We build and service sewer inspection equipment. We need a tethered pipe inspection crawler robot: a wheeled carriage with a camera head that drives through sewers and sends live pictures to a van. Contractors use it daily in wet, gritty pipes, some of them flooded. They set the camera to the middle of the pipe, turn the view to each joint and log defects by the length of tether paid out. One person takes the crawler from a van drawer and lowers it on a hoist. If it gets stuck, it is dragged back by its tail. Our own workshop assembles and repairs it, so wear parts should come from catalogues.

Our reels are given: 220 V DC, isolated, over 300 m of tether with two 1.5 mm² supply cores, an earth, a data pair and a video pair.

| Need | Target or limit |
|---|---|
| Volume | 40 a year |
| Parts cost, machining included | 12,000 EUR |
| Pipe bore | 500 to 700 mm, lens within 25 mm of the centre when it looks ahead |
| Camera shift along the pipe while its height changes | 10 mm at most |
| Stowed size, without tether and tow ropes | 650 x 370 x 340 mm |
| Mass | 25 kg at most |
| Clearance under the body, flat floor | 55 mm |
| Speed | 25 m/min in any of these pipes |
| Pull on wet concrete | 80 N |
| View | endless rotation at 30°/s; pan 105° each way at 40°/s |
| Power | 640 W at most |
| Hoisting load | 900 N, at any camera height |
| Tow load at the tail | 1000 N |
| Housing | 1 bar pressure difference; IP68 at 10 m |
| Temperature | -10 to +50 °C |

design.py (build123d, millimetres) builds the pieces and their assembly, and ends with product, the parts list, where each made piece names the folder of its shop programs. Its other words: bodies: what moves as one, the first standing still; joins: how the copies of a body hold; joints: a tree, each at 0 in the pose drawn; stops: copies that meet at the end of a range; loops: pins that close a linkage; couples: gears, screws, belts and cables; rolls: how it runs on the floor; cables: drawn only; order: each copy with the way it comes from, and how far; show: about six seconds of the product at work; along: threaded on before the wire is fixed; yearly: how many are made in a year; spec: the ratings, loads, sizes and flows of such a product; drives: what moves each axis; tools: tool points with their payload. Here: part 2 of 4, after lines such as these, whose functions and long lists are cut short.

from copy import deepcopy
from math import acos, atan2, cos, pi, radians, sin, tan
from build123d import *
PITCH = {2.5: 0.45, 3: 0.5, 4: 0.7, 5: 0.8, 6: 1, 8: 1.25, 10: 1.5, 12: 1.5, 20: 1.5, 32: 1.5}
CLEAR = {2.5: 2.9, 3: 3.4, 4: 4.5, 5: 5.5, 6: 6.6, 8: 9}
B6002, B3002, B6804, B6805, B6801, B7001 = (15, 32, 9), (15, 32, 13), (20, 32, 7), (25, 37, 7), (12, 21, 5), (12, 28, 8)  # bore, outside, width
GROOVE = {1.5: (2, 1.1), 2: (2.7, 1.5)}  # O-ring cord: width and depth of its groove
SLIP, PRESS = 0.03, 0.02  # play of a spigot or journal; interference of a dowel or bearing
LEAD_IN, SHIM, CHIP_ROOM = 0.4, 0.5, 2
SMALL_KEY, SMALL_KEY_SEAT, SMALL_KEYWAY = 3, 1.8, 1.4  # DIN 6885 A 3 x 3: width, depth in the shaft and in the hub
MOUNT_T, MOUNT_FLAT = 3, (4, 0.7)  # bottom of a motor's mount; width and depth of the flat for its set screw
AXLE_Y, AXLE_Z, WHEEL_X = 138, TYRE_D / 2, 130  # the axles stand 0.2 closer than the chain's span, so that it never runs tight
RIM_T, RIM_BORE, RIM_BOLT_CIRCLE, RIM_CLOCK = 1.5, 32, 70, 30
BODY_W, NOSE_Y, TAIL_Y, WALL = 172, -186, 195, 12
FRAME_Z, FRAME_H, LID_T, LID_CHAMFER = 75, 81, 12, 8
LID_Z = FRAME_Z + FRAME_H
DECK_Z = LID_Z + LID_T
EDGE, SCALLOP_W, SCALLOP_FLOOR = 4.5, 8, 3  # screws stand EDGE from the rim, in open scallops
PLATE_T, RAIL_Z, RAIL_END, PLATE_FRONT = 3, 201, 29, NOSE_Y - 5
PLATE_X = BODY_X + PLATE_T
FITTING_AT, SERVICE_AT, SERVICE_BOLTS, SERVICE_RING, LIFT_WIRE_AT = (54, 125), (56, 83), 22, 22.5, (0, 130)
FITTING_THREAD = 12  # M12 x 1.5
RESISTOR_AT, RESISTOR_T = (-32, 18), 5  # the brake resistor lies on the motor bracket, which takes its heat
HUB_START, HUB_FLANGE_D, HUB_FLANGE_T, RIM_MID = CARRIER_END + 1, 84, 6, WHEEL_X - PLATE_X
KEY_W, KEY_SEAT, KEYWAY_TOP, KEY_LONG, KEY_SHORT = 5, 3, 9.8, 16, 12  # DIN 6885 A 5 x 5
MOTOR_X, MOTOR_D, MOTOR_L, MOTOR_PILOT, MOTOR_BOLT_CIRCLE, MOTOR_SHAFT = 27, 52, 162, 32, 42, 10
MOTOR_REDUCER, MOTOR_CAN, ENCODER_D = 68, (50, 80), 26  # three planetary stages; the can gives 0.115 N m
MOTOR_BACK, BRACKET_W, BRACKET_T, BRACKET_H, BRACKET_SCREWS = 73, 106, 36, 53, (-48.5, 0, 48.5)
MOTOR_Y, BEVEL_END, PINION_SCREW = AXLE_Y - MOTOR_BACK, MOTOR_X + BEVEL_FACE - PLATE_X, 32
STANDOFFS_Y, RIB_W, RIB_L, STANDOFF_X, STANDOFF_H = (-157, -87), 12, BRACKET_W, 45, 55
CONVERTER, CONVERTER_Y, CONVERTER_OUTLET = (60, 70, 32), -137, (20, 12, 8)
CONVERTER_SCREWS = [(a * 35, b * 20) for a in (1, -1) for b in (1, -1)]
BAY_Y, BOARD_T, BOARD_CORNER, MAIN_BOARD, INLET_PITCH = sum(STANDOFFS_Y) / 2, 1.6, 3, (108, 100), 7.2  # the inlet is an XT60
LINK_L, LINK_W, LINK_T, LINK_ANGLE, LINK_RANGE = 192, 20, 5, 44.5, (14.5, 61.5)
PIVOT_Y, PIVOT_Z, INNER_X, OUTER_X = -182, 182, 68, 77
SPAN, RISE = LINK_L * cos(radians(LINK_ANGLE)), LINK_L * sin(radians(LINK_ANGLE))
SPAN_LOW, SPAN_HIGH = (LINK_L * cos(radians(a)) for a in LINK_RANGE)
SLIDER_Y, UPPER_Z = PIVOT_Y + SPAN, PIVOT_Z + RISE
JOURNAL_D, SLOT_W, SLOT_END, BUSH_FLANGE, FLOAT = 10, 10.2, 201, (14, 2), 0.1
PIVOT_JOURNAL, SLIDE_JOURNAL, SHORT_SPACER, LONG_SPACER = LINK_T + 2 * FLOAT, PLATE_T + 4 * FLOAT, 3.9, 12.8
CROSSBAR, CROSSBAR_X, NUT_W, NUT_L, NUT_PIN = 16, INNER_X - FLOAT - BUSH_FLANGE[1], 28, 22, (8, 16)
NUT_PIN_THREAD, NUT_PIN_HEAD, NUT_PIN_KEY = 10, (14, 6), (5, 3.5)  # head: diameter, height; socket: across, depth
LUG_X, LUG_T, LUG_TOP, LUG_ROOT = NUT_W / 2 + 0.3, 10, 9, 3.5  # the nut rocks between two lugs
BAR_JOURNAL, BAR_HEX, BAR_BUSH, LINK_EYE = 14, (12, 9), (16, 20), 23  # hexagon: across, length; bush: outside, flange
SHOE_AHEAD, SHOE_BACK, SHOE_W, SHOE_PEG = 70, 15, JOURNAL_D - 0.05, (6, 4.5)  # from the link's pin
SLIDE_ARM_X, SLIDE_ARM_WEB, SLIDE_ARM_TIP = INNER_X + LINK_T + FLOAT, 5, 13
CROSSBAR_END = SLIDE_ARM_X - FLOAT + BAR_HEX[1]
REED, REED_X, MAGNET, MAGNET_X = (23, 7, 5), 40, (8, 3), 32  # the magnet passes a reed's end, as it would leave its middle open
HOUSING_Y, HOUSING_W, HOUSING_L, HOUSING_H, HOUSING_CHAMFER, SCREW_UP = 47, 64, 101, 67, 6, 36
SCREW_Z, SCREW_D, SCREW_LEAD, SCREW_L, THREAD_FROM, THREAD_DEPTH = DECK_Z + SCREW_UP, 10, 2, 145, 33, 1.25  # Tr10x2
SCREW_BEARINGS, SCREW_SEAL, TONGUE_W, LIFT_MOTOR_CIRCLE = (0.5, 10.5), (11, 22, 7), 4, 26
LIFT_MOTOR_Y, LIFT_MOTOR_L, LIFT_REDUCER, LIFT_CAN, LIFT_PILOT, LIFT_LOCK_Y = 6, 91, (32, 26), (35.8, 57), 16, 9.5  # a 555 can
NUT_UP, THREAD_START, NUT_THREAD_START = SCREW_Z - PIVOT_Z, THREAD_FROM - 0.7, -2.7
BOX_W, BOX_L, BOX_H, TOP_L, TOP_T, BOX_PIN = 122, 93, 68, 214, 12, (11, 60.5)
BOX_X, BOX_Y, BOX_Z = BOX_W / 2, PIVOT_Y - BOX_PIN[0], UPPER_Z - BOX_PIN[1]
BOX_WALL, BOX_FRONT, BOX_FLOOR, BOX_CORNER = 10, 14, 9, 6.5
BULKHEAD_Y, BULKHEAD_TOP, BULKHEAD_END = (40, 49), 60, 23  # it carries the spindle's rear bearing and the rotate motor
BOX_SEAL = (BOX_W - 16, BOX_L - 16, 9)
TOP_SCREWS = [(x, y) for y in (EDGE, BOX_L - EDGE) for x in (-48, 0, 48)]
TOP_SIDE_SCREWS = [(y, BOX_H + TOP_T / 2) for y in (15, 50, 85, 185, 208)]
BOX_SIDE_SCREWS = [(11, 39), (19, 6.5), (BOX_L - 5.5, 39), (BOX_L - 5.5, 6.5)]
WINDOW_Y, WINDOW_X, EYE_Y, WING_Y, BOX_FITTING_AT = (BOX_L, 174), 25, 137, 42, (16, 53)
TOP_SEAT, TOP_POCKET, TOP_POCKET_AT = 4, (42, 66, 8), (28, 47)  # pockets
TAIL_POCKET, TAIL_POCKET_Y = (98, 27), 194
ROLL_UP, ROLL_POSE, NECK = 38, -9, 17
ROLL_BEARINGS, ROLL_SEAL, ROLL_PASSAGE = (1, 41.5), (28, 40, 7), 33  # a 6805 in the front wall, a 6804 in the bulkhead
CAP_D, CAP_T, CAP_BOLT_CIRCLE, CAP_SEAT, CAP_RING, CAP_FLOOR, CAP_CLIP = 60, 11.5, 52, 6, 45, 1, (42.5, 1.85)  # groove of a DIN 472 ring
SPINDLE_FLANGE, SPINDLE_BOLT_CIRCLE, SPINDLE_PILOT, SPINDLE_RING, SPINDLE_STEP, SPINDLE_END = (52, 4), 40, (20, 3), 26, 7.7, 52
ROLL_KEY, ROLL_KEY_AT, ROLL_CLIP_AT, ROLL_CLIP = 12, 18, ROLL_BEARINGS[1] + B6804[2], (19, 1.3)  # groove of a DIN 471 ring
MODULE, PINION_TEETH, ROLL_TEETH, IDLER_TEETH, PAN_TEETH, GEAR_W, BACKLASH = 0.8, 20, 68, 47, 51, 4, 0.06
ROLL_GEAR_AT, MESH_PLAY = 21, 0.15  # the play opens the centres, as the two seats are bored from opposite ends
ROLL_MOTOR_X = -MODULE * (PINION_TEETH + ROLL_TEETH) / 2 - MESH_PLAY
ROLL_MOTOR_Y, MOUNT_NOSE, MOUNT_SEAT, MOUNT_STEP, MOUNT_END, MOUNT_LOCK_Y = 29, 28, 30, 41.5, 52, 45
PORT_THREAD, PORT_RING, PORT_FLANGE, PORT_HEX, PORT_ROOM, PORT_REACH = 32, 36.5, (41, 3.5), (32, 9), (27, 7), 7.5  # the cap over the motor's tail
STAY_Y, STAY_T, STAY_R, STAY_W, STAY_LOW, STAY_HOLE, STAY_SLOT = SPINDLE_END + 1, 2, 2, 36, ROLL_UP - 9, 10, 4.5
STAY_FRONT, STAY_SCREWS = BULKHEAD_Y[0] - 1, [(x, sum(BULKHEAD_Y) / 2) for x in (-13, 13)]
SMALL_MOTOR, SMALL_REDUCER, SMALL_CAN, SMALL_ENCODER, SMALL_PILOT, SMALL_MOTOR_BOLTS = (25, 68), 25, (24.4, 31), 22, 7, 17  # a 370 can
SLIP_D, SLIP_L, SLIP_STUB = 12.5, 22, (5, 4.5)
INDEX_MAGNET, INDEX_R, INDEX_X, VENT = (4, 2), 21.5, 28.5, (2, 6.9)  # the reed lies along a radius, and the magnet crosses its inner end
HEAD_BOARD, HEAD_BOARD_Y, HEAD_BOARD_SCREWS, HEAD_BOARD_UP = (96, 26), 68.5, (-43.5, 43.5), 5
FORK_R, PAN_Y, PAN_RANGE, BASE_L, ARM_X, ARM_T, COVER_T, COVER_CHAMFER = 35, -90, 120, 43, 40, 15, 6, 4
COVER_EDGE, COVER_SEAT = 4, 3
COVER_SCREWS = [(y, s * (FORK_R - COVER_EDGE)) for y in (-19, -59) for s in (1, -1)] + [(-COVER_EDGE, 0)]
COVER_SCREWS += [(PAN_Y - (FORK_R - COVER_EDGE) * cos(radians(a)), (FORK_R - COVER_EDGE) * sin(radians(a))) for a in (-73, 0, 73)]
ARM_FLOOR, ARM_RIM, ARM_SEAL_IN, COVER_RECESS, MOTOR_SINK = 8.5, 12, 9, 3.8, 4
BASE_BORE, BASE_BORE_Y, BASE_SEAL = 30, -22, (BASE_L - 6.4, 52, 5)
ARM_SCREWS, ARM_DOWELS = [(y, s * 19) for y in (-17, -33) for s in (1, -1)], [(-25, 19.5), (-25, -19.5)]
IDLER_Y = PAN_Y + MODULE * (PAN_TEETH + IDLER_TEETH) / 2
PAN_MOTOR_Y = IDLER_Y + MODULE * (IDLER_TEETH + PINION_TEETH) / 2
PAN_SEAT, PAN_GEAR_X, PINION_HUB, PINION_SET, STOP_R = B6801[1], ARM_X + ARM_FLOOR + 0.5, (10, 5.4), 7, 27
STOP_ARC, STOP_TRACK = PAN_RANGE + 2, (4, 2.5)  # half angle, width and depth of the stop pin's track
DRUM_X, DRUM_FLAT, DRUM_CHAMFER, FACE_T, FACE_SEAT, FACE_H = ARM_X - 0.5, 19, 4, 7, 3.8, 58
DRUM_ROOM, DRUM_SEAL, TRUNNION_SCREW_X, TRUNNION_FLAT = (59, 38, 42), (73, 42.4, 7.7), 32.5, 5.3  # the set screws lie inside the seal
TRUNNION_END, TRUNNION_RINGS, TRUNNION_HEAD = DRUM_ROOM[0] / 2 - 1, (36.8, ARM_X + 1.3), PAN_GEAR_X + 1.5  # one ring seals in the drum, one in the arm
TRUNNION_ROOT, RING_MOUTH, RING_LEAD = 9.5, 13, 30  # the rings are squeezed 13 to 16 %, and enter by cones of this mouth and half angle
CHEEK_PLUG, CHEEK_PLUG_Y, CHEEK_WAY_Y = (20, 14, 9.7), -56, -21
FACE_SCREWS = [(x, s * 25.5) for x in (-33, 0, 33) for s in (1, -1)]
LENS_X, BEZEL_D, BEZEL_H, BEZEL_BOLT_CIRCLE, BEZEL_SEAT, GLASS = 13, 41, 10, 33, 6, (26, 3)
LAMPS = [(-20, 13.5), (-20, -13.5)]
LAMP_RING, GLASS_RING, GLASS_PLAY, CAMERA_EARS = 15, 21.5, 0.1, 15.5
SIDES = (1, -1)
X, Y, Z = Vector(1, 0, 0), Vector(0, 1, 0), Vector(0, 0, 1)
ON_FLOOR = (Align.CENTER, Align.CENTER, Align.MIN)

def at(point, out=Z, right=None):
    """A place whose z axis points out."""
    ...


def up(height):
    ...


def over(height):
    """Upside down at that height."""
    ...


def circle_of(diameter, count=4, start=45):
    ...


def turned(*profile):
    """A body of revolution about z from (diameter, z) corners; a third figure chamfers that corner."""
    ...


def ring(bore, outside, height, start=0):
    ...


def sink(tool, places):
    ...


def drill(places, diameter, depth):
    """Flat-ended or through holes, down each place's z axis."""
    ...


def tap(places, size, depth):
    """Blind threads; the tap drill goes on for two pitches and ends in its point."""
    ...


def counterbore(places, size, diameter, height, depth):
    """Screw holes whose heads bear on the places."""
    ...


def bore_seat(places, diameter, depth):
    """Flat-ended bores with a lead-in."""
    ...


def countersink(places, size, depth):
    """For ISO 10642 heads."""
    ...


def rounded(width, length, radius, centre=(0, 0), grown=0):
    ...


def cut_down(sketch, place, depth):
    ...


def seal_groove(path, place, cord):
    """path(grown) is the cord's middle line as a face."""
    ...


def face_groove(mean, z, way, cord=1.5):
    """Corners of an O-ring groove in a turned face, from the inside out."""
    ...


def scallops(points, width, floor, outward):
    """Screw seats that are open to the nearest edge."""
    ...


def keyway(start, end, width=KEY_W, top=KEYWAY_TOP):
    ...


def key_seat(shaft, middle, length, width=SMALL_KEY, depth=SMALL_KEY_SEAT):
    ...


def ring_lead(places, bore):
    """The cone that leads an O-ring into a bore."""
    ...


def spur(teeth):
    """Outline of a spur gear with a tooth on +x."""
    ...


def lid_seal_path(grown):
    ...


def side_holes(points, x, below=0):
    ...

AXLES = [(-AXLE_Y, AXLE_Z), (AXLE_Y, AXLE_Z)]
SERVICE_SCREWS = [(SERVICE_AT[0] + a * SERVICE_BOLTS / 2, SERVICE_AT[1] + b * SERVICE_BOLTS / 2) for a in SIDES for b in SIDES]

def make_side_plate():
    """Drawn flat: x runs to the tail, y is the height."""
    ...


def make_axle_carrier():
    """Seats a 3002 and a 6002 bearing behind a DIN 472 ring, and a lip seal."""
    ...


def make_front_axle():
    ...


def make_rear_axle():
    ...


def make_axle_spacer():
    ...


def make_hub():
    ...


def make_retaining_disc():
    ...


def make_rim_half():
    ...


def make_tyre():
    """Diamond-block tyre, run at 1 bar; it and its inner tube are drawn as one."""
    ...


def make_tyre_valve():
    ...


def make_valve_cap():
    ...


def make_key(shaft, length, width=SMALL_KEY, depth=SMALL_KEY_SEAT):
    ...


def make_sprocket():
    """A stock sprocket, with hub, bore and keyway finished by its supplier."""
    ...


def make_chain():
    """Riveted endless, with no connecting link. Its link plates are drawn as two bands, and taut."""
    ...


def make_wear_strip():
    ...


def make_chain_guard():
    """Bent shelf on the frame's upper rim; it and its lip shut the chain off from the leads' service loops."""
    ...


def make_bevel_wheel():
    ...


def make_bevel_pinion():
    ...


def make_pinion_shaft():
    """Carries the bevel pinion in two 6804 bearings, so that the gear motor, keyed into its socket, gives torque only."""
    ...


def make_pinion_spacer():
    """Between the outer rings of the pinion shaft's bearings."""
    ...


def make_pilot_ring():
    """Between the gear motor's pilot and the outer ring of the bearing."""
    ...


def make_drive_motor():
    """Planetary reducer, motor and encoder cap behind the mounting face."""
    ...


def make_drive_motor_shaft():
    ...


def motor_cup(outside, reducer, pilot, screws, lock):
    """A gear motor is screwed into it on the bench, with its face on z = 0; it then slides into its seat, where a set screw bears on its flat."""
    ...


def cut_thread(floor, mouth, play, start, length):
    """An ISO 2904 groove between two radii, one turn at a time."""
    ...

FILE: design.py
def make_lift_motor():
    """Planetary reducer, motor and encoder cap behind the mounting face."""
    (reducer, step), can, end = LIFT_REDUCER, LIFT_CAN[0], -LIFT_REDUCER[1] - LIFT_CAN[1]
    with BuildPart() as motor:
        add(turned((6.1, 2), (LIFT_PILOT - SLIP, 2), (LIFT_PILOT - SLIP, 0), (reducer, 0, 0.5), (reducer, -step), (can, -step, 1), (can, end, 1), (ENCODER_D, end),
                   (ENCODER_D, -LIFT_MOTOR_L, 1), (0, -LIFT_MOTOR_L), (0, -14), (6.1, -14)))
        drill([at((x, y, 0)) for x, y in circle_of(LIFT_MOTOR_CIRCLE, start=0)], 3, 7)
    return motor.part


def make_lift_motor_shaft():
    with BuildPart() as shaft:
        add(ring(0, 6, 22.9, -13.9))
        with Locations(*[(s * (TONGUE_W / 2 + 1), 0, 2.5) for s in SIDES]):
            Box(2, 6, 7, align=ON_FLOOR, mode=Mode.SUBTRACT)
    return shaft.part


def make_lift_nut():
    """Bronze nut block, with z along the screw from its rear face. It rocks on two pins level with the screw, which it therefore can't bend.
    It is no stock size: a nut maker cuts it to order, with a Tr10x2 tap."""
    foot, minor = NUT_UP - CROSSBAR / 2 - 0.6, SCREW_D - SCREW_LEAD
    with BuildPart() as nut:
        with Locations((0, -foot, 0)):
            Box(NUT_W, foot + LUG_TOP, NUT_L, align=(Align.CENTER, Align.MIN, Align.MIN))
        chamfer(nut.edges().filter_by(Axis.Z).group_by(Axis.Y)[0], 2)
        drill([up(NUT_L)], minor, NUT_L)
        cut_thread(SCREW_D / 2 + 0.25, minor / 2 - 0.2, 0.06, NUT_THREAD_START, NUT_L + SCREW_LEAD)
        drill(side_holes([(0, NUT_L / 2)], NUT_W / 2), NUT_PIN[0] + 0.2, 7)
    return nut.part


def make_nut_pin():
    """Screws into a lug of the crossbar, with thread lock, until its head seats; its plain end is the nut's journal. It comes out with a hexagon key."""
    (journal, length), (head, height), relief = NUT_PIN, NUT_PIN_HEAD, NUT_PIN_THREAD - 2.2
    with BuildPart() as pin:
        add(turned((0, -length), (journal, -length, LEAD_IN), (journal, -LUG_T), (NUT_PIN_THREAD, 1 - LUG_T), (NUT_PIN_THREAD, -2.5), (relief, -2.5), (relief, 0),
                   (head, 0), (head, height, 0.5), (0, height)))
        drill([up(height)], NUT_PIN_KEY[0] + 0.2, NUT_PIN_KEY[1] + 0.7)
        add(hexagon(NUT_PIN_KEY[0] + 0.05, height, height - NUT_PIN_KEY[1]), mode=Mode.SUBTRACT)
    return pin.part


def make_crossbar():
    """Each end has a journal for the inner link, and a hexagon that passes the moment of the nut's thrust to a slide arm."""
    with BuildPart() as bar:
        with BuildSketch(Plane.XZ) as outline:
            Rectangle(2 * CROSSBAR_X, CROSSBAR)
            with Locations(*[(s * (LUG_X + LUG_T / 2), 0) for s in SIDES]):
                Rectangle(LUG_T, NUT_UP + LUG_TOP, align=(Align.CENTER, Align.MIN))
            fillet([v for v in outline.vertices().group_by(Axis.Y)[1] if abs(v.X) < CROSSBAR_X / 2], LUG_ROOT)
        extrude(amount=CROSSBAR / 2, both=True)
        with Locations(*side_holes([(0, 0)], 0)):
            add(ring(0, BAR_JOURNAL, CROSSBAR_END - BAR_HEX[1]))
            add(hexagon(*BAR_HEX, CROSSBAR_END - BAR_HEX[1]))
        tap(side_holes([(0, 0)], CROSSBAR_END), 6, 18)
        drill(side_holes([(0, NUT_UP)], LUG_X + LUG_T), NUT_PIN_THREAD, LUG_T)  # M10 for the nut's pins
        drill([at((MAGNET_X, 0, -CROSSBAR / 2), -Z)], MAGNET[0] + 0.1, MAGNET[1])  # for the limit switches' magnet
    return bar.part


def make_slide_arm():
    """Its hub spaces the inner link from the rail; its web, behind the rail, holds the nose of the shoe. x runs to the tail."""
    with BuildPart() as arm:
        with BuildSketch(Plane.XY.offset(LONG_SPACER)):
            Circle(LINK_W / 2)
            with Locations((-SHOE_AHEAD, 0)):
                Circle(SLIDE_ARM_TIP / 2)
            lean = acos((SLIDE_ARM_TIP - LINK_W) / 2 / SHOE_AHEAD)
            edge = [(x + d / 2 * cos(lean), d / 2 * sin(lean)) for x, d in ((0, LINK_W), (-SHOE_AHEAD, SLIDE_ARM_TIP))]
            Polygon(*edge, *[(x, -y) for x, y in reversed(edge)], align=None)
        extrude(amount=-SLIDE_ARM_WEB)
        add(ring(0, LINK_W - 1, LONG_SPACER))
        drill([over(0)], BAR_HEX[0] + 0.2, BAR_HEX[1] + 1)
        add(hexagon(BAR_HEX[0] + 0.05, BAR_HEX[1] + 0.3), mode=Mode.SUBTRACT)
        drill([up(LONG_SPACER)], CLEAR[6], LONG_SPACER)
        drill([at((-SHOE_AHEAD, 0, LONG_SPACER))], SHOE_PEG[0], SLIDE_ARM_WEB)
    return arm.part


def make_slide_shoe():
    """Runs in the rail's slot and keeps the crossbar from tilting. It goes in from outside, with its peg in the slide arm."""
    with BuildPart() as shoe:
        with BuildSketch():
            SlotCenterPoint(((SHOE_BACK - SHOE_AHEAD) / 2, 0), (SHOE_BACK, 0), SHOE_W)
        extrude(amount=SLIDE_JOURNAL)
        with Locations((-SHOE_AHEAD, 0)):
            add(ring(0, SHOE_PEG[0] - SLIP, SHOE_PEG[1], -SHOE_PEG[1]))
        drill([up(SLIDE_JOURNAL)], 6.1, SLIDE_JOURNAL)
    return shoe.part


def make_shoe_washer():
    return ring(6.2, *BUSH_FLANGE)


def link(holes, eye=0):
    with BuildPart() as bar:
        with BuildSketch():
            SlotCenterToCenter(LINK_L, LINK_W)
            if eye:
                with Locations((LINK_L / 2, 0)):
                    Circle(eye / 2)
            for k, diameter in enumerate(holes):
                with Locations(((k - 1) * LINK_L / 2, 0)):
                    Circle(diameter / 2, mode=Mode.SUBTRACT)
        extrude(amount=LINK_T)
    return bar.part


def make_outer_link():
    return link((JOURNAL_D, JOURNAL_D, CLEAR[6]))


def make_inner_link():
    return link((JOURNAL_D, 6, BAR_BUSH[0]), LINK_EYE)  # the middle hole is M6


def bush(journal, bore=6.1, outside=JOURNAL_D, flange=BUSH_FLANGE[0], mouth=()):
    """Flange bush that its screw clamps; the head's face lies on z = 0."""
    thick = BUSH_FLANGE[1]
    return turned((bore, 0, *mouth), (flange, 0, 0.3), (flange, -thick), (outside - 0.05, -thick), (outside - 0.05, -thick - journal, 0.3), (bore, -thick - journal))


def make_crossbar_bush():
    return bush(PIVOT_JOURNAL, BAR_JOURNAL + SLIP, *BAR_BUSH, mouth=[LEAD_IN])


def make_pivot_bush():
    return bush(PIVOT_JOURNAL)


def make_slide_bush():
    return bush(SLIDE_JOURNAL)


def make_short_spacer():
    return ring(6.2, 16, SHORT_SPACER)


def make_long_spacer():
    """Its neck passes the screw heads on the carrier plate."""
    neck = LONG_SPACER - 3
    return turned((6.2, 0), (LINK_W - 1, 0), (LINK_W - 1, neck), (BUSH_FLANGE[0], neck), (BUSH_FLANGE[0], LONG_SPACER), (6.2, LONG_SPACER))


# ---------------------------------------------------------------- Carrier
def box_seal_path(grown):
    return rounded(*BOX_SEAL, (0, BOX_L / 2), grown)


def make_head_box():
    """A bulkhead parts the gear's bay from the board's. Both bearing seats are bored in line from the front; the rotate motor goes in through a port in the rear wall."""
    front, port, side, back = at((0, 0, ROLL_UP), -Y), at((ROLL_MOTOR_X, BOX_L, ROLL_UP), Y), BOX_X - BOX_WALL, BOX_L - BOX_WALL
    near, far = BULKHEAD_Y
    with BuildPart() as box:
        Box(BOX_W, BOX_L, BOX_H, align=(Align.CENTER, Align.MIN, Align.MIN))
        cut_down(rounded(2 * side, back - BOX_FRONT, BOX_CORNER, (0, (BOX_FRONT + back) / 2)), up(BOX_H), BOX_H - BULKHEAD_TOP)
        with BuildSketch() as bays:
            Polygon((-side, BOX_FRONT), (side, BOX_FRONT), (side, back), (-side, back), (-side, far), (BULKHEAD_END, far), (BULKHEAD_END, near), (-side, near), align=None)
            fillet([v for v in bays.vertices() if abs(v.X) > side - 1], BOX_CORNER)
        cut_down(bays.sketch, up(BOX_H), BOX_H - BOX_FLOOR)
        seal_groove(box_seal_path, up(BOX_H), 1.5)
        tap([at((x, y, BOX_H)) for x, y in TOP_SCREWS], 4, 7)
        tap(side_holes(BOX_SIDE_SCREWS, BOX_X), 4, 6)
        tap(side_holes([BOX_PIN], BOX_X), 6, 11)
        bore_seat([front], B6805[1], ROLL_BEARINGS[0] + B6805[2])
        drill([front], ROLL_PASSAGE, BOX_FRONT)
        drill([front], B6804[1], BULKHEAD_Y[1])
        tap([front * Pos(x, y) for x, y in circle_of(CAP_BOLT_CIRCLE)], 3, 7)
        drill([port], PORT_THREAD, BOX_WALL)  # M32 x 1.5
        drill([port], PORT_THREAD - PITCH[PORT_THREAD], BOX_L - far)
        drill([port], MOUNT_SEAT, BOX_L - MOUNT_STEP)
        drill([port], MOUNT_NOSE + 0.2, BOX_L - BULKHEAD_Y[0] + BOX_CORNER)
        drill([at((ROLL_MOTOR_X, MOUNT_LOCK_Y, BULKHEAD_TOP))], 3, BULKHEAD_TOP - ROLL_UP)  # M3 for the mount's set screw
        drill([at((BOX_FITTING_AT[0], BOX_L, BOX_FITTING_AT[1]), Y)], FITTING_THREAD, BOX_WALL)
        tap([at((x, y, BULKHEAD_TOP)) for x, y in STAY_SCREWS], 3, 7)
        tap([at((x, HEAD_BOARD_Y, BOX_FLOOR)) for x in HEAD_BOARD_SCREWS], 3, 5.8)
    return box.part


def make_top_plate():
    with BuildPart() as plate:
        Box(BOX_W, TOP_L, TOP_T, align=(Align.CENTER, Align.MIN, Align.MIN))
        chamfer(plate.edges().filter_by(Axis.X).group_by(Axis.Z)[-1].sort_by(Axis.Y)[0], LID_CHAMFER)
        for s in SIDES:
            cut_down(rounded(BOX_W, WINDOW_Y[1] - WINDOW_Y[0], 8.5, (s * (WINDOW_X + BOX_X), sum(WINDOW_Y) / 2)), up(TOP_T), TOP_T)
            cut_down(rounded(*TOP_POCKET[:2], 9), at((s * TOP_POCKET_AT[0], TOP_POCKET_AT[1], 0), -Z), TOP_POCKET[2])
        cut_down(rounded(*TAIL_POCKET, 9), at((0, TAIL_POCKET_Y, 0), -Z), TOP_POCKET[2])
        scallops([p for p in TOP_SCREWS if p != (0, BOX_L - EDGE)], SCALLOP_W, TOP_SEAT, lambda x, y: (0, -1 if y == EDGE else 1))
        counterbore([at((x, y, TOP_SEAT)) for x, y in TOP_SCREWS], 4, SCALLOP_W, TOP_T, TOP_SEAT)
        tap(side_holes(TOP_SIDE_SCREWS, BOX_X, BOX_H), 4, 6)
        drill([at((0, EYE_Y, TOP_T))], 10, TOP_T)  # M10 for the DIN 580 eye
        tap([at((0, WING_Y, TOP_T))], 5, 7.5)
    return plate.part


def make_carrier_plate():
    """Drawn flat: x runs to the tail, y is the height."""
    top, rail, skirt, end = BOX_H + TOP_T, 47, BOX_L + 8, TOP_L + 10
    with BuildPart() as plate:
        with BuildSketch() as outline:
            Polygon((0, 10), (10, 0), (skirt - 8, 0), (skirt, 8), (skirt, rail), (end - 6, rail), (end, rail + 6), (end, top - 6), (end - 6, top),
                    (LID_CHAMFER, top), (0, top - LID_CHAMFER), align=None)
            fillet(outline.vertices(), 4)
            with Locations((BOX_PIN[0] + (SPAN_HIGH - 0.5 + SLOT_END) / 2, BOX_PIN[1])):
                SlotCenterToCenter(SLOT_END - SPAN_HIGH + 0.5, SLOT_W, mode=Mode.SUBTRACT)
            for places, diameter in ((TOP_SIDE_SCREWS + BOX_SIDE_SCREWS, CLEAR[4]), ([BOX_PIN], CLEAR[6])):
                with Locations(*places):
                    Circle(diameter / 2, mode=Mode.SUBTRACT)
        extrude(amount=PLATE_T)
    return plate.part


def make_seal_cap():
    """Holds the spindle's front bearing in the head box and carries its lip seal, which a DIN 472 ring keeps in against the fill air."""
    pilot, bore, clip, (groove, width) = B6805[1] - SLIP, ROLL_SEAL[1], CAP_FLOOR + ROLL_SEAL[2], CAP_CLIP
    with BuildPart() as cap:
        add(turned((ROLL_PASSAGE, -ROLL_BEARINGS[0]), (pilot, -ROLL_BEARINGS[0], 0.3), (pilot, 0), *face_groove(CAP_RING, 0, 1), (CAP_D, 0), (CAP_D, CAP_T, 0.5), (bore, CAP_T, LEAD_IN),
                   (bore, clip + width), (groove, clip + width), (groove, clip), (bore, clip), (bore, CAP_FLOOR), (ROLL_PASSAGE, CAP_FLOOR)))
        counterbore([at((x, y, CAP_SEAT)) for x, y in circle_of(CAP_BOLT_CIRCLE)], 3, 6, CAP_T, CAP_T)
    return cap.part


def make_spindle():
    """Rotate spindle with a hardened and ground seal land; the slip ring lies in its bore. Its key passes through seal and front bearing. z from the fork's rear face."""
    (flange, thick), (pilot, reach), shoulder, end = SPINDLE_FLANGE, SPINDLE_PILOT, NECK + ROLL_BEARINGS[0], NECK + SPINDLE_END
    with BuildPart() as spindle:
        add(turned((14, -reach, 1), (pilot - SLIP, -reach, LEAD_IN), (pilot - SLIP, 0), *face_groove(SPINDLE_RING, 0, 1), (flange, 0), (flange, thick, LEAD_IN), (ROLL_SEAL[0], thick),
                   (ROLL_SEAL[0], shoulder, LEAD_IN), (B6805[0], shoulder), (B6805[0], NECK + SPINDLE_STEP, LEAD_IN), (B6804[0], NECK + SPINDLE_STEP), (B6804[0], end, LEAD_IN),
                   (SLIP_D + 0.1, end, LEAD_IN), (SLIP_D + 0.1, end - SLIP_L), (14, end - SLIP_L)))
        countersink([at((x, y, thick)) for x, y in circle_of(SPINDLE_BOLT_CIRCLE)], 4, thick)
        sink(ring(ROLL_CLIP[0], flange, ROLL_CLIP[1]), [up(NECK + ROLL_CLIP_AT)])
        key_seat(B6804[0], NECK + ROLL_KEY_AT, ROLL_KEY)
        keyway(end - SLIP_L, end, *VENT)  # lets the fill air past the slip ring into fork and drum
    return spindle.part


def make_spindle_spacer():
    """Between the rotate gear and the rear bearing's inner ring."""
    return ring(B6804[0] + 0.1, 23, ROLL_BEARINGS[1] - ROLL_GEAR_AT - GEAR_W)


def make_rotate_gear():
    """Keyed to the spindle between its bearings. z from the head box's face."""
    nose, back = ROLL_BEARINGS[0] + B6805[2], ROLL_GEAR_AT + GEAR_W
    with BuildPart() as gear:
        extrude(up(ROLL_GEAR_AT) * spur(ROLL_TEETH), GEAR_W)
        add(ring(0, 27.5, back - nose, nose))
        bore_seat([over(nose)], B6804[0] + SLIP, back - nose)
        keyway(nose, back, SMALL_KEY, B6804[0] / 2 + SMALL_KEYWAY)
        drill([at((-INDEX_R, 0, ROLL_GEAR_AT), -Z)], INDEX_MAGNET[0] + 0.1, INDEX_MAGNET[1])  # its magnet marks upright
    return gear.part


def make_pinion():
    """Drives the rotate gear and the pan idler alike; an M3 set screw bears on the shaft's flat."""
    with BuildPart() as pinion:
        extrude(spur(PINION_TEETH), GEAR_W)
        add(ring(0, *PINION_HUB, GEAR_W))
        drill([up(GEAR_W + PINION_HUB[1])], 4.02, GEAR_W + PINION_HUB[1])
        drill([at((0, PINION_HUB[0] / 2, PINION_SET), Y)], 3, PINION_HUB[0] / 2)
    return pinion.part


SMALL_MOTOR_SCREWS = [(0, s * SMALL_MOTOR_BOLTS / 2) for s in SIDES]

def make_motor_mount():
    """Carries the rotate motor in the head box's bulkhead."""
    seat, step = MOUNT_SEAT - SLIP, ROLL_MOTOR_Y - MOUNT_STEP
    outside = [(MOUNT_NOSE, MOUNT_T, LEAD_IN), (MOUNT_NOSE, step), (seat, step, 0.3), (seat, ROLL_MOTOR_Y - MOUNT_END)]
    return motor_cup(outside, SMALL_MOTOR[0], SMALL_PILOT + 0.05, SMALL_MOTOR_SCREWS, MOUNT_LOCK_Y - ROLL_MOTOR_Y)


def make_port_cap():
    """Screws into the head box's rear wall, M32 x 1.5, over the tail of a motor up to 70 long."""
    (flange, thick), (across, height), (bore, room), relief = PORT_FLANGE, PORT_HEX, PORT_ROOM, PORT_THREAD - 2.2
    with BuildPart() as cap:
        add(turned((0, -PORT_REACH), (PORT_THREAD, -PORT_REACH, 0.9), (PORT_THREAD, -2.3), (relief, -2.3), (relief, 0), *face_groove(PORT_RING, 0, 1), (flange, 0), (flange, thick), (0, thick)))
        add(hexagon(across, height - thick, thick))
        bore_seat([over(-PORT_REACH)], bore, PORT_REACH + room)
    return cap.part


def make_slip_ring_stay():
    """Bent bracket on the bulkhead. Its slot passes the slip ring's lead; a slit rubber bush in it keeps the stator from turning, and lets it float."""
    back, top = STAY_Y + STAY_T, BULKHEAD_TOP + STAY_T
    with BuildPart() as stay:
        with BuildSketch(Plane.YZ) as section:
            Polygon((STAY_FRONT, BULKHEAD_TOP), (STAY_Y, BULKHEAD_TOP), (STAY_Y, STAY_LOW), (back, STAY_LOW), (back, top), (STAY_FRONT, top), align=None)
            fillet(section.vertices().sort_by_distance((back, top))[0], STAY_T + STAY_R)
            fillet(section.vertices().sort_by_distance((STAY_Y, BULKHEAD_TOP))[0], STAY_R)
        extrude(amount=STAY_W / 2, both=True)
        drill([at((0, back, ROLL_UP), Y)], STAY_HOLE, STAY_T)
        with Locations((0, STAY_Y, STAY_LOW)):
            Box(STAY_SLOT, STAY_T, ROLL_UP - STAY_LOW, align=(Align.CENTER, Align.MIN, Align.MIN), mode=Mode.SUBTRACT)
        drill([at((x, y, top)) for x, y in STAY_SCREWS], CLEAR[3], STAY_T)
    return stay.part


def make_head_motor():
    """Spur reducer, motor and encoder cap behind the mounting face."""
    (diameter, length), can, end = SMALL_MOTOR, SMALL_CAN[0], -SMALL_REDUCER - SMALL_CAN[1]
    with BuildPart() as motor:
        add(turned((4.1, 2), (SMALL_PILOT, 2), (SMALL_PILOT, 0), (diameter, 0, 0.5), (diameter, -SMALL_REDUCER), (can, -SMALL_REDUCER), (can, end), (SMALL_ENCODER, end),
                   (SMALL_ENCODER, -length), (0, -length), (0, -10), (4.1, -10)))
        drill([at((x, y, 0)) for x, y in SMALL_MOTOR_SCREWS], 3, 6)
    return motor.part


def make_head_motor_shaft():
    with BuildPart() as shaft:
        add(ring(0, 4, 23.9, -9.9))
        with Locations((0, 2, 3.5)):
            Box(4, 1, 11, align=ON_FLOOR, mode=Mode.SUBTRACT)
    return shaft.part


def make_slip_ring_stator():
    """The capsule's core, with z from the spindle's end."""
    return turned((0, 2 - SLIP_L), (SLIP_STUB[0], 2 - SLIP_L), (*SLIP_STUB, LEAD_IN), (0, SLIP_STUB[1]))


def make_slip_ring_rotor():
    """The capsule's case, which turns with the spindle."""
    return turned((0, -SLIP_L), (SLIP_D, -SLIP_L, LEAD_IN), (SLIP_D, 0), (SLIP_STUB[0] + 0.1, 0), (SLIP_STUB[0] + 0.1, 1.9 - SLIP_L), (0, 1.9 - SLIP_L))


# ---------------------------------------------------------------- Camera head
def cheek(inset):
    """Outline of an arm and its cover: x runs to the tail, y is the height."""
    with BuildSketch() as shape:
        with Locations((PAN_Y, 0)):
            Circle(FORK_R - inset)
            Rectangle(-PAN_Y - inset, 2 * (FORK_R - inset), align=(Align.MIN, Align.CENTER))
        fillet(shape.vertices().group_by(Axis.X)[-1], max(ARM_RIM + 4.5 - inset, 0) if inset else COVER_CHAMFER + 1)
    return shape.sketch


def cheek_seal_path(grown):
    return cheek(ARM_SEAL_IN - grown)


def base_seal_path(grown):
    return rounded(*BASE_SEAL, (-BASE_L / 2, 0), grown)


def base_end(s):
    return at((s * ARM_X, 0, 0), s * X, Y)


def make_fork_base():
    back = at((0, 0, 0), Y)
    with BuildPart() as base:
        Box(2 * ARM_X, BASE_L, 2 * FORK_R, align=(Align.CENTER, Align.MAX, Align.CENTER))
        chamfer(base.edges().filter_by(Axis.X).group_by(Axis.Y)[0], 6)
        drill([base_end(1) * Pos(BASE_BORE_Y, 0)], BASE_BORE, 2 * ARM_X)
        for s in SIDES:
            seal_groove(base_seal_path, base_end(s), 1.5)
            tap([base_end(s) * Pos(p) for p in ARM_SCREWS], 3, 8.5)
            drill([base_end(s) * Pos(p) for p in ARM_DOWELS], 3 - PRESS, 6)
        drill([back], SPINDLE_PILOT[0], SPINDLE_PILOT[1] + 0.5)
        drill([back], 16, -BASE_BORE_Y)
        tap([back * Pos(p) for p in circle_of(SPINDLE_BOLT_CIRCLE)], 4, 7)
    return base.part


def fork_arm():
    """What both arms share, with the inner face on z = 0."""
    seat = ARM_FLOOR - B6801[2]
    with BuildPart() as arm:
        extrude(cheek(0), ARM_T)
        cut_down(cheek(ARM_RIM), up(ARM_T), ARM_T - ARM_FLOOR)
        seal_groove(cheek_seal_path, up(ARM_T), 1.5)
        tap([at((x, y, ARM_T)) for x, y in COVER_SCREWS], 3, 8)
        drill([at((x, y, ARM_FLOOR)) for x, y in ARM_SCREWS], CLEAR[3], ARM_FLOOR)
        drill([at((x, y, ARM_FLOOR)) for x, y in ARM_DOWELS], 3.02, ARM_FLOOR)
        sink(turned((0, 0), (B6801[0] + 0.1, 0), (B6801[0] + 0.1, seat - 0.4), (17, seat - 0.4), (17, seat), (PAN_SEAT, seat), (PAN_SEAT, ARM_FLOOR - LEAD_IN),
                    (PAN_SEAT + 2 * LEAD_IN, ARM_FLOOR), (0, ARM_FLOOR)), [Pos(PAN_Y, 0)])
        ring_lead([Pos(PAN_Y, 0, seat - 0.4)], B6801[0] + 0.1)
    return arm.part


def make_gear_arm():
    with BuildPart() as arm:
        add(fork_arm())
        drill([at((PAN_MOTOR_Y, 0, 0), -Z)], SMALL_MOTOR[0] + 0.4, MOTOR_SINK)
        drill([at((PAN_MOTOR_Y, 0, ARM_FLOOR))], 7.05, ARM_FLOOR)
        countersink([at((PAN_MOTOR_Y, s * SMALL_MOTOR_BOLTS / 2, ARM_FLOOR)) for s in SIDES], 3, ARM_FLOOR)
        drill([at((IDLER_Y, 0, ARM_FLOOR))], 4 - PRESS, 6)
    return arm.part


def make_cable_arm():
    with BuildPart() as arm:
        add(fork_arm())
        drill([at((CHEEK_WAY_Y, 0, ARM_FLOOR))], 16, ARM_FLOOR)
        with BuildSketch():  # the stop pin's track
            with BuildLine(mode=Mode.PRIVATE):
                track = CenterArc((PAN_Y, 0), STOP_R, -STOP_ARC, 2 * STOP_ARC)
            SlotArc(track, STOP_TRACK[0])
        extrude(amount=STOP_TRACK[1], mode=Mode.SUBTRACT)
    return arm.part


def make_cheek_cover():
    with BuildPart() as cover:
        with BuildSketch():
            add(cheek(0))
        extrude(amount=COVER_T)
        rim = cover.edges().group_by(Axis.Z)[-1]
        chamfer(rim, COVER_CHAMFER)
        extrude(cheek(ARM_RIM), COVER_RECESS, mode=Mode.SUBTRACT)
        counterbore([at((x, y, COVER_SEAT)) for x, y in COVER_SCREWS], 3, 6, COVER_T, COVER_T)
    return cover.part


def trunnion(head):
    """z from the drum's middle; carries a 6801 bearing and two O-rings, with the flat for the drum's set screw inboard of both."""
    width, depth = GROOVE[1.5][0], (B6801[0] - TRUNNION_ROOT) / 2
    journal, seat = B6801[0], ARM_X + ARM_FLOOR - B6801[2]
    grooves = [(journal - 2 * cut, z + s * width / 2) for z in TRUNNION_RINGS for cut, s in ((0, -1), (depth, -1), (depth, 1), (0, 1))]
    with BuildPart() as pin:
        add(turned((0, TRUNNION_END), (journal, TRUNNION_END, LEAD_IN), *grooves, (journal, seat - 0.6), (journal + PRESS / 2, seat),
                   (journal + PRESS / 2, ARM_X + ARM_FLOOR), (14.5, ARM_X + ARM_FLOOR), (14.5, head), (0, head)))
        with Locations((-TRUNNION_FLAT, 0, TRUNNION_SCREW_X)):
            Box(2, journal, 4, align=(Align.MAX, Align.CENTER, Align.CENTER), mode=Mode.SUBTRACT)
    return pin.part


def make_pan_gear():
    with BuildPart() as gear:
        add(trunnion(PAN_GEAR_X))
        extrude(up(PAN_GEAR_X) * spur(PAN_TEETH), GEAR_W)
    return gear.part


def make_cable_trunnion():
    with BuildPart() as pin:
        add(trunnion(TRUNNION_HEAD))
        sink(turned((0, 0), (6.5, 0), (6.5, TRUNNION_HEAD - 1), (8.5, TRUNNION_HEAD), (0, TRUNNION_HEAD)), [up(0)])
    return pin.part


def make_idler():
    """Runs on a 4 mm dowel between arm and cover."""
    with BuildPart() as idler:
        extrude(spur(IDLER_TEETH), GEAR_W)
        add(ring(0, PINION_HUB[0], GEAR_W + PINION_HUB[1] + 0.6, -0.4))
        drill([up(2 * PINION_HUB[0])], 4.05, 3 * PINION_HUB[0])
    return idler.part


def drum_seal_path(grown):
    return rounded(*DRUM_SEAL, grown=grown)


def drum_blank():
    bore = B6801[0] + SLIP
    return turned((bore, -DRUM_X), (2 * FORK_R, -DRUM_X, DRUM_CHAMFER), (2 * FORK_R, DRUM_X, DRUM_CHAMFER), (bore, DRUM_X)).rotate(Axis.Y, 90)


def make_drum():
    """x is the pan axis, z the line of sight."""
    with BuildPart() as drum:
        add(drum_blank())
        split(bisect_by=Plane.XY.offset(DRUM_FLAT), keep=Keep.BOTTOM)
        cut_down(rounded(*DRUM_ROOM[:2], 5.5), up(DRUM_FLAT), DRUM_ROOM[2])
        seal_groove(drum_seal_path, up(DRUM_FLAT), 1.5)
        tap([at((x, y, DRUM_FLAT)) for x, y in FACE_SCREWS], 3, 7)
        ring_lead(side_holes([(0, 0)], DRUM_X), B6801[0] + SLIP)
        sink(turned((0, 0), (CLEAR[3], 0), (CLEAR[3], -6), (3, -6), (3, -DRUM_FLAT), (0, -DRUM_FLAT)), [at((s * TRUNNION_SCREW_X, 0, DRUM_FLAT)) for s in SIDES])
        drill([at((-DRUM_X, 0, -STOP_R), -X)], 3 - PRESS, 6)
    return drum.part


def make_face_plate():
    with BuildPart() as plate:
        Box(2 * DRUM_X, FACE_H, FACE_T, align=ON_FLOOR)
        chamfer(plate.edges().filter_by(Axis.Z), 3)
        scallops(FACE_SCREWS, 6, FACE_SEAT, lambda x, y: (0, y / abs(y)))
        drill([at((x, y, FACE_T)) for x, y in FACE_SCREWS], CLEAR[3], FACE_T)
        drill([at((LENS_X, 0, FACE_T))], 17, FACE_T)
        width, depth = GROOVE[1.5]
        sink(ring(GLASS_RING - width, GLASS_RING + width, depth, -depth), [at((LENS_X, 0, FACE_T))])
        tap([at((LENS_X + x, y, FACE_T)) for x, y in circle_of(BEZEL_BOLT_CIRCLE)], 2.5, 4.7)
        tap([at((LENS_X, s * CAMERA_EARS, 0), -Z) for s in SIDES], 2.5, 4.7)
        drill([at((x, y, FACE_T)) for x, y in LAMPS], 8, FACE_T)  # M8 for the lamps
    return plate.part


def make_bezel():
    with BuildPart() as bezel:
        add(turned((GLASS[0] + 0.2, 0, 0.3), (BEZEL_D, 0), (BEZEL_D, BEZEL_H - 4), (BEZEL_D - 6, BEZEL_H), (24, BEZEL_H), (21, GLASS[1] + 1),
                   (21, GLASS[1] + GLASS_PLAY), (GLASS[0] + 0.2, GLASS[1] + GLASS_PLAY)))
        counterbore([at((x, y, BEZEL_SEAT)) for x, y in circle_of(BEZEL_BOLT_CIRCLE)], 2.5, 5, BEZEL_H, BEZEL_SEAT)
    return bezel.part


def make_camera():
    with BuildPart() as camera:
        with Locations((0, 0, -34)):
            Box(26, 25, 34, align=ON_FLOOR)
        with BuildSketch(Plane.XY.offset(-2)):
            SlotCenterToCenter(2 * CAMERA_EARS, 6, rotation=90)
        extrude(amount=2)
        add(turned((0, 0), (15, 0), (15, 6), (11, 6), (10, 4.5), (0, 5.5)))
        drill([at((0, s * CAMERA_EARS, 0)) for s in SIDES], CLEAR[2.5], 2)
    return camera.part


def make_lamp():
    return turned((0, -FACE_T), (8, -FACE_T), (8, 0), *face_groove(LAMP_RING, 0, 1), (23, 0), (23, 3), (18.5, 13, 0.8), (14, 13), (14, 11), (0, 11))


def make_lamp_lens():
    return turned((0, 11), (14, 11), (14, 13), (11, 13.7), (0, 14))


# ---------------------------------------------------------------- Boards and bought units
def board(size, holes):
    with BuildPart() as pcb:
        extrude(rounded(*size, BOARD_CORNER), BOARD_T)
        drill([at((x, y, BOARD_T)) for x, y in holes], 3.2, BOARD_T)
    return pcb.part


MAIN_BOARD_HOLES = [(s * STANDOFF_X, y - BAY_Y) for s in SIDES for y in STANDOFFS_Y]
HEAD_BOARD_HOLES = [(x, 0) for x in HEAD_BOARD_SCREWS]


def make_main_board():
    return board(MAIN_BOARD, MAIN_BOARD_HOLES)


def make_head_board():
    return board(HEAD_BOARD, HEAD_BOARD_HOLES)


def make_converter():
    """220 V goes in at its rear face; 24 V leaves forward from the outlet on its top."""
    width, length, height = CONVERTER
    with BuildPart() as unit:
        Box(width + 20, length, 3, align=ON_FLOOR)
        Box(width, length, height, align=ON_FLOOR)
        with Locations((0, 0, height)):
            Box(*CONVERTER_OUTLET, align=ON_FLOOR)
        drill([at((x, y, 3)) for x, y in CONVERTER_SCREWS], CLEAR[4], 3)
    return unit.part


def make_brake_resistor():
    """TO-247 case, with its screw hole at the origin."""
    with BuildPart() as case:
        with Locations((0, -5)):
            Box(16, 21, RESISTOR_T, align=ON_FLOOR)
        drill([up(RESISTOR_T)], 3.6, RESISTOR_T)
    return case.part


def hexagon(across, height, start=0):
    with BuildPart() as prism:
        with BuildSketch(Plane.XY.offset(start)):
            RegularPolygon(across / 2, 6, major_radius=False)
        extrude(amount=height)
    return prism.part


def make_standoff(height):
    with BuildPart() as post:
        add(hexagon(5.5, height))
        add(ring(0, 3, 5, -5))
        drill([up(height)], 3, min(7, height - 1))
    return post.part


def make_tube_fitting():
    """Push-in fitting for 10 mm tube, M12 x 1.5 with a long thread; its bore passes the head's cable and the fill air."""
    with BuildPart() as fitting:
        add(hexagon(17, 8))
        add(turned((0, -LID_T), (FITTING_THREAD, -LID_T), (FITTING_THREAD, 1), (16, 1), (16, 12), (13, 12), (13, 14), (17, 14), (17, 16), (0, 16)))
        sink(turned((0, 16), (10.1, 16), (10.1, 2), (7.5, 2), (7.5, 0.8 - LID_T), (9.1, -LID_T), (0, -LID_T)), [up(0)])
    return fitting.part


def make_service_socket():
    with BuildPart() as socket:
        extrude(rounded(29, 29, 3), 3)
        add(turned((0, -LID_T - 4), (17.8, -LID_T - 4), (17.8, 1), (21, 1), (21, 7), (24, 7), (24, 19, 1.5), (14, 19), (14, 23, 1), (7, 23), (7, 21), (0, 21)))
        sink(turned(*face_groove(SERVICE_RING, 0, 1)), [up(0)])
        drill([at((x - SERVICE_AT[0], y - SERVICE_AT[1], 3)) for x, y in SERVICE_SCREWS], CLEAR[3], 3)
    return socket.part


def make_tether_socket():
    with BuildPart() as socket:
        add(hexagon(27, 6))
        add(turned((0, -WALL - 2), (20, -WALL - 2), (20, 3), (24, 3), (24, 24, 1), (18, 24), (18, 10), (0, 10)))
        with PolarLocations(6, 8):
            add(ring(0, 1.5, 9, 10))
    return socket.part


def make_fill_valve():
    with BuildPart() as valve:
        add(hexagon(12, 5))
        add(turned((0, -9), (8, -9), (8, 8), (9.5, 8), (9.5, 18, 1), (0, 18)))
    return valve.part


def make_relief_valve():
    with BuildPart() as valve:
        add(hexagon(12, 5))
        add(turned((0, -9), (8, -9), (8, 2), (11, 2), (11, 14, 1), (3, 14), (3, 12), (0, 12)))
    return valve.part


def make_earth_lug():
    with BuildPart() as lug:
        with BuildSketch():
            Circle(4)
            Rectangle(4, 12, align=(Align.CENTER, Align.MIN))
            Circle(2.15, mode=Mode.SUBTRACT)
        extrude(amount=1)
        with Locations((0, 9.5, 0)):
            Box(4, 5, 4, align=ON_FLOOR)
    return lug.part


def make_cheek_plug():
    """Plug and socket are drawn mated, as one."""
    with BuildPart() as plug:
        Box(*CHEEK_PLUG, align=ON_FLOOR)
    return plug.part


def make_eye_bolt(size, bore, outside, collar, shank):
    """DIN 580."""
    with BuildPart() as eye:
        add(turned((0, -shank), (size, -shank), (size, 0), (collar, 0), (collar, 3), (collar - 7, 0.8 * size), (0, 0.8 * size)))
        with Locations(at((0, 0, outside / 2 + 0.5), X)):
            Torus((outside + bore) / 4, (outside - bore) / 4)
    return eye.part


def make_snap_hook():
    """DIN 5299, 6 x 60; its gate is drawn shut."""
    with BuildPart() as hook:
        with BuildLine() as path:
            add(rounded(54, 22, 10.9).wire())
        with BuildSketch(Plane(path.wire() @ 0, z_dir=path.wire() % 0)):
            Circle(3)
        sweep(path=path.wire())
    return hook.part


def make_reed_switch():
    with BuildPart() as switch:
        Box(*REED, align=ON_FLOOR)
    return switch.part


def make_liner(bore, outside, length, flange, thick):
    """Flanged cable bush, a little over its hole's size; the flange stands on z = 0."""
    return turned((bore, thick, thick / 2), (flange, thick), (flange, 0), (outside + 0.08, 0), (outside + 0.08, -length, 0.2), (bore, -length))


def make_cable_saddle():
    with BuildPart() as saddle:
        with BuildSketch(Plane.XZ):
            Rectangle(18, 22, align=(Align.CENTER, Align.MIN))
            with Locations((0, 11)):
                RectangleRounded(14, 18, 1.5, mode=Mode.SUBTRACT)
        extrude(amount=3, both=True)
    return saddle.part


def make_o_ring(mean, cord=1.5):
    with BuildPart() as seal:
        Torus(mean / 2, cord / 2)
    return seal.part


def make_cord_ring(path, cord=1.5):
    """An O-ring as it lies in its groove."""
    line = path(0).wire()
    with BuildPart() as seal:
        with BuildSketch(Plane(line @ 0, z_dir=line % 0)):
            Circle(cord / 2)
        sweep(path=line)
    return seal.part


def make_lip_seal(shaft, outside, width):
    """DIN 3760 sizes, with the lip towards the fill air. Its oversize, spring and dust lip aren't drawn."""
    return turned((outside, 0), (outside, width), (shaft + 1, width), (shaft - 0.3, 1), (shaft + 1.5, 0.5), (shaft + 2.6, width - 1.5), (outside - 2.4, width - 1.5), (outside - 2.4, 0))


def make_circlip(bore, groove, thick):
    """DIN 472, as it sits."""
    with BuildPart() as clip:
        add(ring(0.85 * bore, groove, thick, -thick))
        with Locations((bore / 2, 0, 0)):
            Box(bore / 2, 4, 4 * thick, mode=Mode.SUBTRACT)
    return clip.part


def make_shaft_circlip(groove, thick):
    """DIN 471, as it sits."""
    with BuildPart() as clip:
        add(ring(groove, 1.25 * groove, thick))
        with Locations((groove / 2, 0, 0)):
            Box(groove / 2, 3, 4 * thick, mode=Mode.SUBTRACT)
    return clip.part


def make_bearing(bore, outside, width):
    """Inner and outer ring."""
    race = bore + 0.32 * (outside - bore)
    return turned((bore, 0, 0.3), (race, 0), (race, width), (bore, width, 0.3)), turned((race + 0.1, 0), (outside, 0, 0.3), (outside, width, 0.3), (race + 0.1, width))


def make_screw(size, length, button=False):
    """ISO 4762, or ISO 7380."""
    head, key = {2.5: (4.5, 2), 3: (5.5, 2.5), 4: (7, 3), 5: (8.5, 4), 6: (10, 5)}[size]
    wide, high = {3: 5.7, 6: 10.5}.get(size, 1.9 * size), 0.55 * size
    top = [(wide, 0), (wide, 0.15 * high), (0.88 * wide, 0.45 * high), (0.68 * wide, 0.78 * high), (0.44 * wide, high), (0, high)] if button else [(head, 0), (head, size, 0.1 * size), (0, size)]
    with BuildPart() as screw:
        add(turned((0, -length), (size, -length, 0.1 * size), (size, 0), *top))
        add(hexagon(0.64 * size if button else key, size, 0.4 * top[-1][1]), mode=Mode.SUBTRACT)
    return screw.part


def make_low_screw():
    """DIN 7984 M6 x 25."""
    with BuildPart() as screw:
        add(turned((0, -25), (6, -25, 0.6), (6, 0), (10, 0), (10, 4, 0.6), (0, 4)))
        add(hexagon(4, 3, 1), mode=Mode.SUBTRACT)
    return screw.part


def make_flat_screw(size, length):
    """ISO 10642."""
    with BuildPart() as screw:
        add(turned((0, -length), (size, -length, 0.1 * size), (size, -0.62 * size), (2.24 * size, 0), (0, 0)))
        add(hexagon({3: 2, 4: 2.5}[size], size, -0.44 * size), mode=Mode.SUBTRACT)
    return screw.part


def make_set_screw(size, length):
    """ISO 4026."""
    with BuildPart() as screw:
        add(turned((0, -length), (size, -length, 0.12 * size), (size, 0), (0, 0)))
        add(hexagon(size / 2, size, -0.4 * min(size, length)), mode=Mode.SUBTRACT)
    return screw.part


def make_hex_bolt():
    """ISO 4017 M6 x 20."""
    with BuildPart() as bolt:
        add(hexagon(10, 4))
        add(turned((0, -20), (6, -20, 0.6), (6, 0), (0, 0)))
    return bolt.part


def make_nut(size, across, height, insert=0):
    """ISO 4032, or ISO 7040."""
    with BuildPart() as nut:
        add(hexagon(across, height))
        if insert:
            add(turned((0, height), (0.94 * across, height), (0.8 * across, height + insert), (0, height + insert)))
        drill([up(height + insert)], size, height + insert)
    return nut.part


def make_wing_nut():
    """DIN 315 M5."""
    with BuildPart() as nut:
        add(turned((0, 0), (10, 0), (8, 6.5), (0, 6.5)))
        with BuildSketch(Plane.XZ):
            for s in SIDES:
                Polygon(*[(s * x, z) for x, z in ((3.5, 2.3), (5, 2.3), (12.5, 9), (12.5, 11.5), (8.5, 13), (3.5, 6.5))][::s], align=None)
        extrude(amount=1, both=True)
        drill([up(13)], 5, 13)
    return nut.part


def make_dowel(diameter, length):
    return turned((0, 0), (diameter, 0, 0.3), (diameter, length, 0.3), (0, length))


# ---------------------------------------------------------------- Places
BODY, LID, BELLY = up(FRAME_Z), up(LID_Z), at((0, 0, FRAME_Z), -Z, -X)
CORNERS = [(s, y) for s in SIDES for y, _ in AXLES]  # left front, left rear, right front, right rear
WHEELS = [at((s * PLATE_X, y, AXLE_Z), s * X, s * Y) for s, y in CORNERS]
MOTORS = [at((s * MOTOR_X, MOTOR_Y, AXLE_Z), Y, -X) for s in SIDES]
BEVEL_PINIONS = [at((s * MOTOR_X, AXLE_Y, AXLE_Z), -Y) for s in SIDES]
RIM_BOLTS = [wheel * Pos(x, y, RIM_MID) for wheel in WHEELS for x, y in circle_of(RIM_BOLT_CIRCLE, start=RIM_CLOCK)]
HOUSING, FLANGE = Pos(0, HOUSING_Y, DECK_Z), at((0, HOUSING_Y, SCREW_Z), -Y)
SLIDER, BOX, NUT = Pos(0, SLIDER_Y, PIVOT_Z), Pos(0, BOX_Y, BOX_Z), at((0, SLIDER_Y + NUT_L / 2, SCREW_Z), -Y)
SCREW = FLANGE * Rot(0, 0, 180 + 360 / SCREW_LEAD * (THREAD_START - NUT_THREAD_START - HOUSING_Y + NUT.position.Y))
LOWER_PIN, UPPER_PIN, CROSS_PIN = (PIVOT_Y, PIVOT_Z), (PIVOT_Y, UPPER_Z), (PIVOT_Y + SPAN / 2, PIVOT_Z + RISE / 2)
LOWER_SLIDE, UPPER_SLIDE = (SLIDER_Y, PIVOT_Z), (SLIDER_Y, UPPER_Z)
OVER_BUSH = FLOAT + BUSH_FLANGE[1]
SLIDE_HEAD_X = PLATE_X + 2 * FLOAT + OVER_BUSH  # one washer and a low head, so that the raised lift keeps clear of the front tyres
ROLL_AXIS, CAP = BOX * at((0, 0, ROLL_UP), Y, -X), BOX * at((0, 0, ROLL_UP), -Y)
ROLL_MOTOR, PORT = ROLL_AXIS * Pos(-ROLL_MOTOR_X, 0, ROLL_MOTOR_Y), BOX * at((ROLL_MOTOR_X, BOX_L, ROLL_UP), Y)
LIFT_MOTOR_FACE, RESISTOR, ABOUT = FLANGE * up(-LIFT_MOTOR_Y), Pos(RESISTOR_AT[0], MOTOR_Y + RESISTOR_AT[1], FRAME_Z + BRACKET_H), Rot(0, 180, 0)
HALF_TOOTH = 180 / PINION_TEETH
ROLL_MESH = Rot(0, 0, (HALF_TOOTH - ROLL_POSE * ROLL_TEETH / PINION_TEETH) % (2 * HALF_TOOTH))
FORK = BOX * Pos(0, -NECK, ROLL_UP) * Rot(0, ROLL_POSE, 0)
SPINDLE, DRUM = FORK * at((0, 0, 0), Y, -X), FORK * at((0, PAN_Y, 0), -Y)
ARMS, TRUNNIONS = [FORK * base_end(s) for s in SIDES], [FORK * at((0, PAN_Y, 0), s * X, Y) for s in SIDES]
PAN_MOTOR, FACE = ARMS[0] * Pos(PAN_MOTOR_Y, 0, MOTOR_SINK), DRUM * up(DRUM_FLAT)
LENS = FACE * Pos(LENS_X, 0, FACE_T)
PINIONS = [ROLL_AXIS * Pos(-ROLL_MOTOR_X, 0, ROLL_GEAR_AT + GEAR_W) * ROLL_MESH * ABOUT, ARMS[0] * Pos(PAN_MOTOR_Y, 0, PAN_GEAR_X - ARM_X) * Rot(0, 0, HALF_TOOTH)]
FITTINGS = [at((*FITTING_AT, DECK_Z)), BOX * at((BOX_FITTING_AT[0], BOX_L, BOX_FITTING_AT[1]), Y)]
MAIN_Z, HEAD_Z = FRAME_Z + STANDOFF_H, BOX_FLOOR + HEAD_BOARD_UP
HOOK = at((15, 426, 20.1), (0, 1, 1), (1, 1, -1))
SEATED = {cord: depth / 2 for cord, (_, depth) in GROOVE.items()}  # an O-ring's middle, below its face


def pins(point, x, way=1):
    """Both sides' places on a lift pin, x from the middle; z points outward, or inward with way = -1."""
    return [at((s * x, *point), way * s * X) for s in SIDES]


def flat(x, thick, origin, along=Y):
    """Both sides' places of a flat piece whose inner face lies at x."""
    return [at((x if s > 0 else -x - thick, *origin), X, along) for s in SIDES]


if __name__ == "__main__":
    socket = {(d, n): make_screw(d, n) for d, n in ((2.5, 6), (2.5, 10), (3, 5), (3, 8), (3, 10), (3, 12), (3, 16), (4, 8), (4, 10), (4, 12), (4, 16), (4, 20), (5, 45), (5, 60), (6, 12), (6, 25), (6, 35))}
    button = {(d, n): make_screw(d, n, True) for d, n in ((3, 8), (4, 8), (6, 16), (6, 20))}
    sunk = {(d, n): make_flat_screw(d, n) for d, n in ((3, 8), (3, 10), (4, 10))}
    side_plate, carrier, front_axle, rear_axle, axle_spacer = make_side_plate(), make_axle_carrier(), make_front_axle(), make_rear_axle(), make_axle_spacer()
    hub, disc, rim, tyre, valve, valve_cap = make_hub(), make_retaining_disc(), make_rim_half(), make_tyre(), make_tyre_valve(), make_valve_cap()
    sprocket, chain, wear_strip, bevel_wheel, bevel_pinion = make_sprocket(), make_chain(), make_wear_strip(), make_bevel_wheel(), make_bevel_pinion()
    drive_motor, drive_shaft, head_motor, head_shaft = make_drive_motor(), make_drive_motor_shaft(), make_head_motor(), make_head_motor_shaft()
    axle_bearing, gear_bearing, pinion_bearing, screw_bearing, roll_bearing, rear_bearing, pan_bearing = (make_bearing(*size) for size in (B6002, B3002, B6804, B7001, B6805, B6804, B6801))
    pinion_shaft, pinion_spacer, pilot_ring, pinion_key = make_pinion_shaft(), make_pinion_spacer(), make_pilot_ring(), make_key(MOTOR_SHAFT, KEY_SHORT)
    pinion_shim, wheel_shim = ring(10.1, 16, SHIM), ring(15.1, 21, SHIM)
    slide_arm, shoe, shoe_washer, bar_bush = make_slide_arm(), make_slide_shoe(), make_shoe_washer(), make_crossbar_bush()

    nut_pin, low_screw, guard, short_dowel, long_dowel = make_nut_pin(), make_low_screw(), make_chain_guard(), make_dowel(4, 10), make_dowel(4, 14)
    outer_link, inner_link, pivot_bush, slide_bush = make_outer_link(), make_inner_link(), make_pivot_bush(), make_slide_bush()
    short_spacer, long_spacer, carrier_plate, cheek_cover, pinion = make_short_spacer(), make_long_spacer(), make_carrier_plate(), make_cheek_cover(), make_pinion()
    lid_ring, cheek_ring, base_ring = make_cord_ring(lid_seal_path, 2), make_cord_ring(cheek_seal_path), make_cord_ring(base_seal_path)
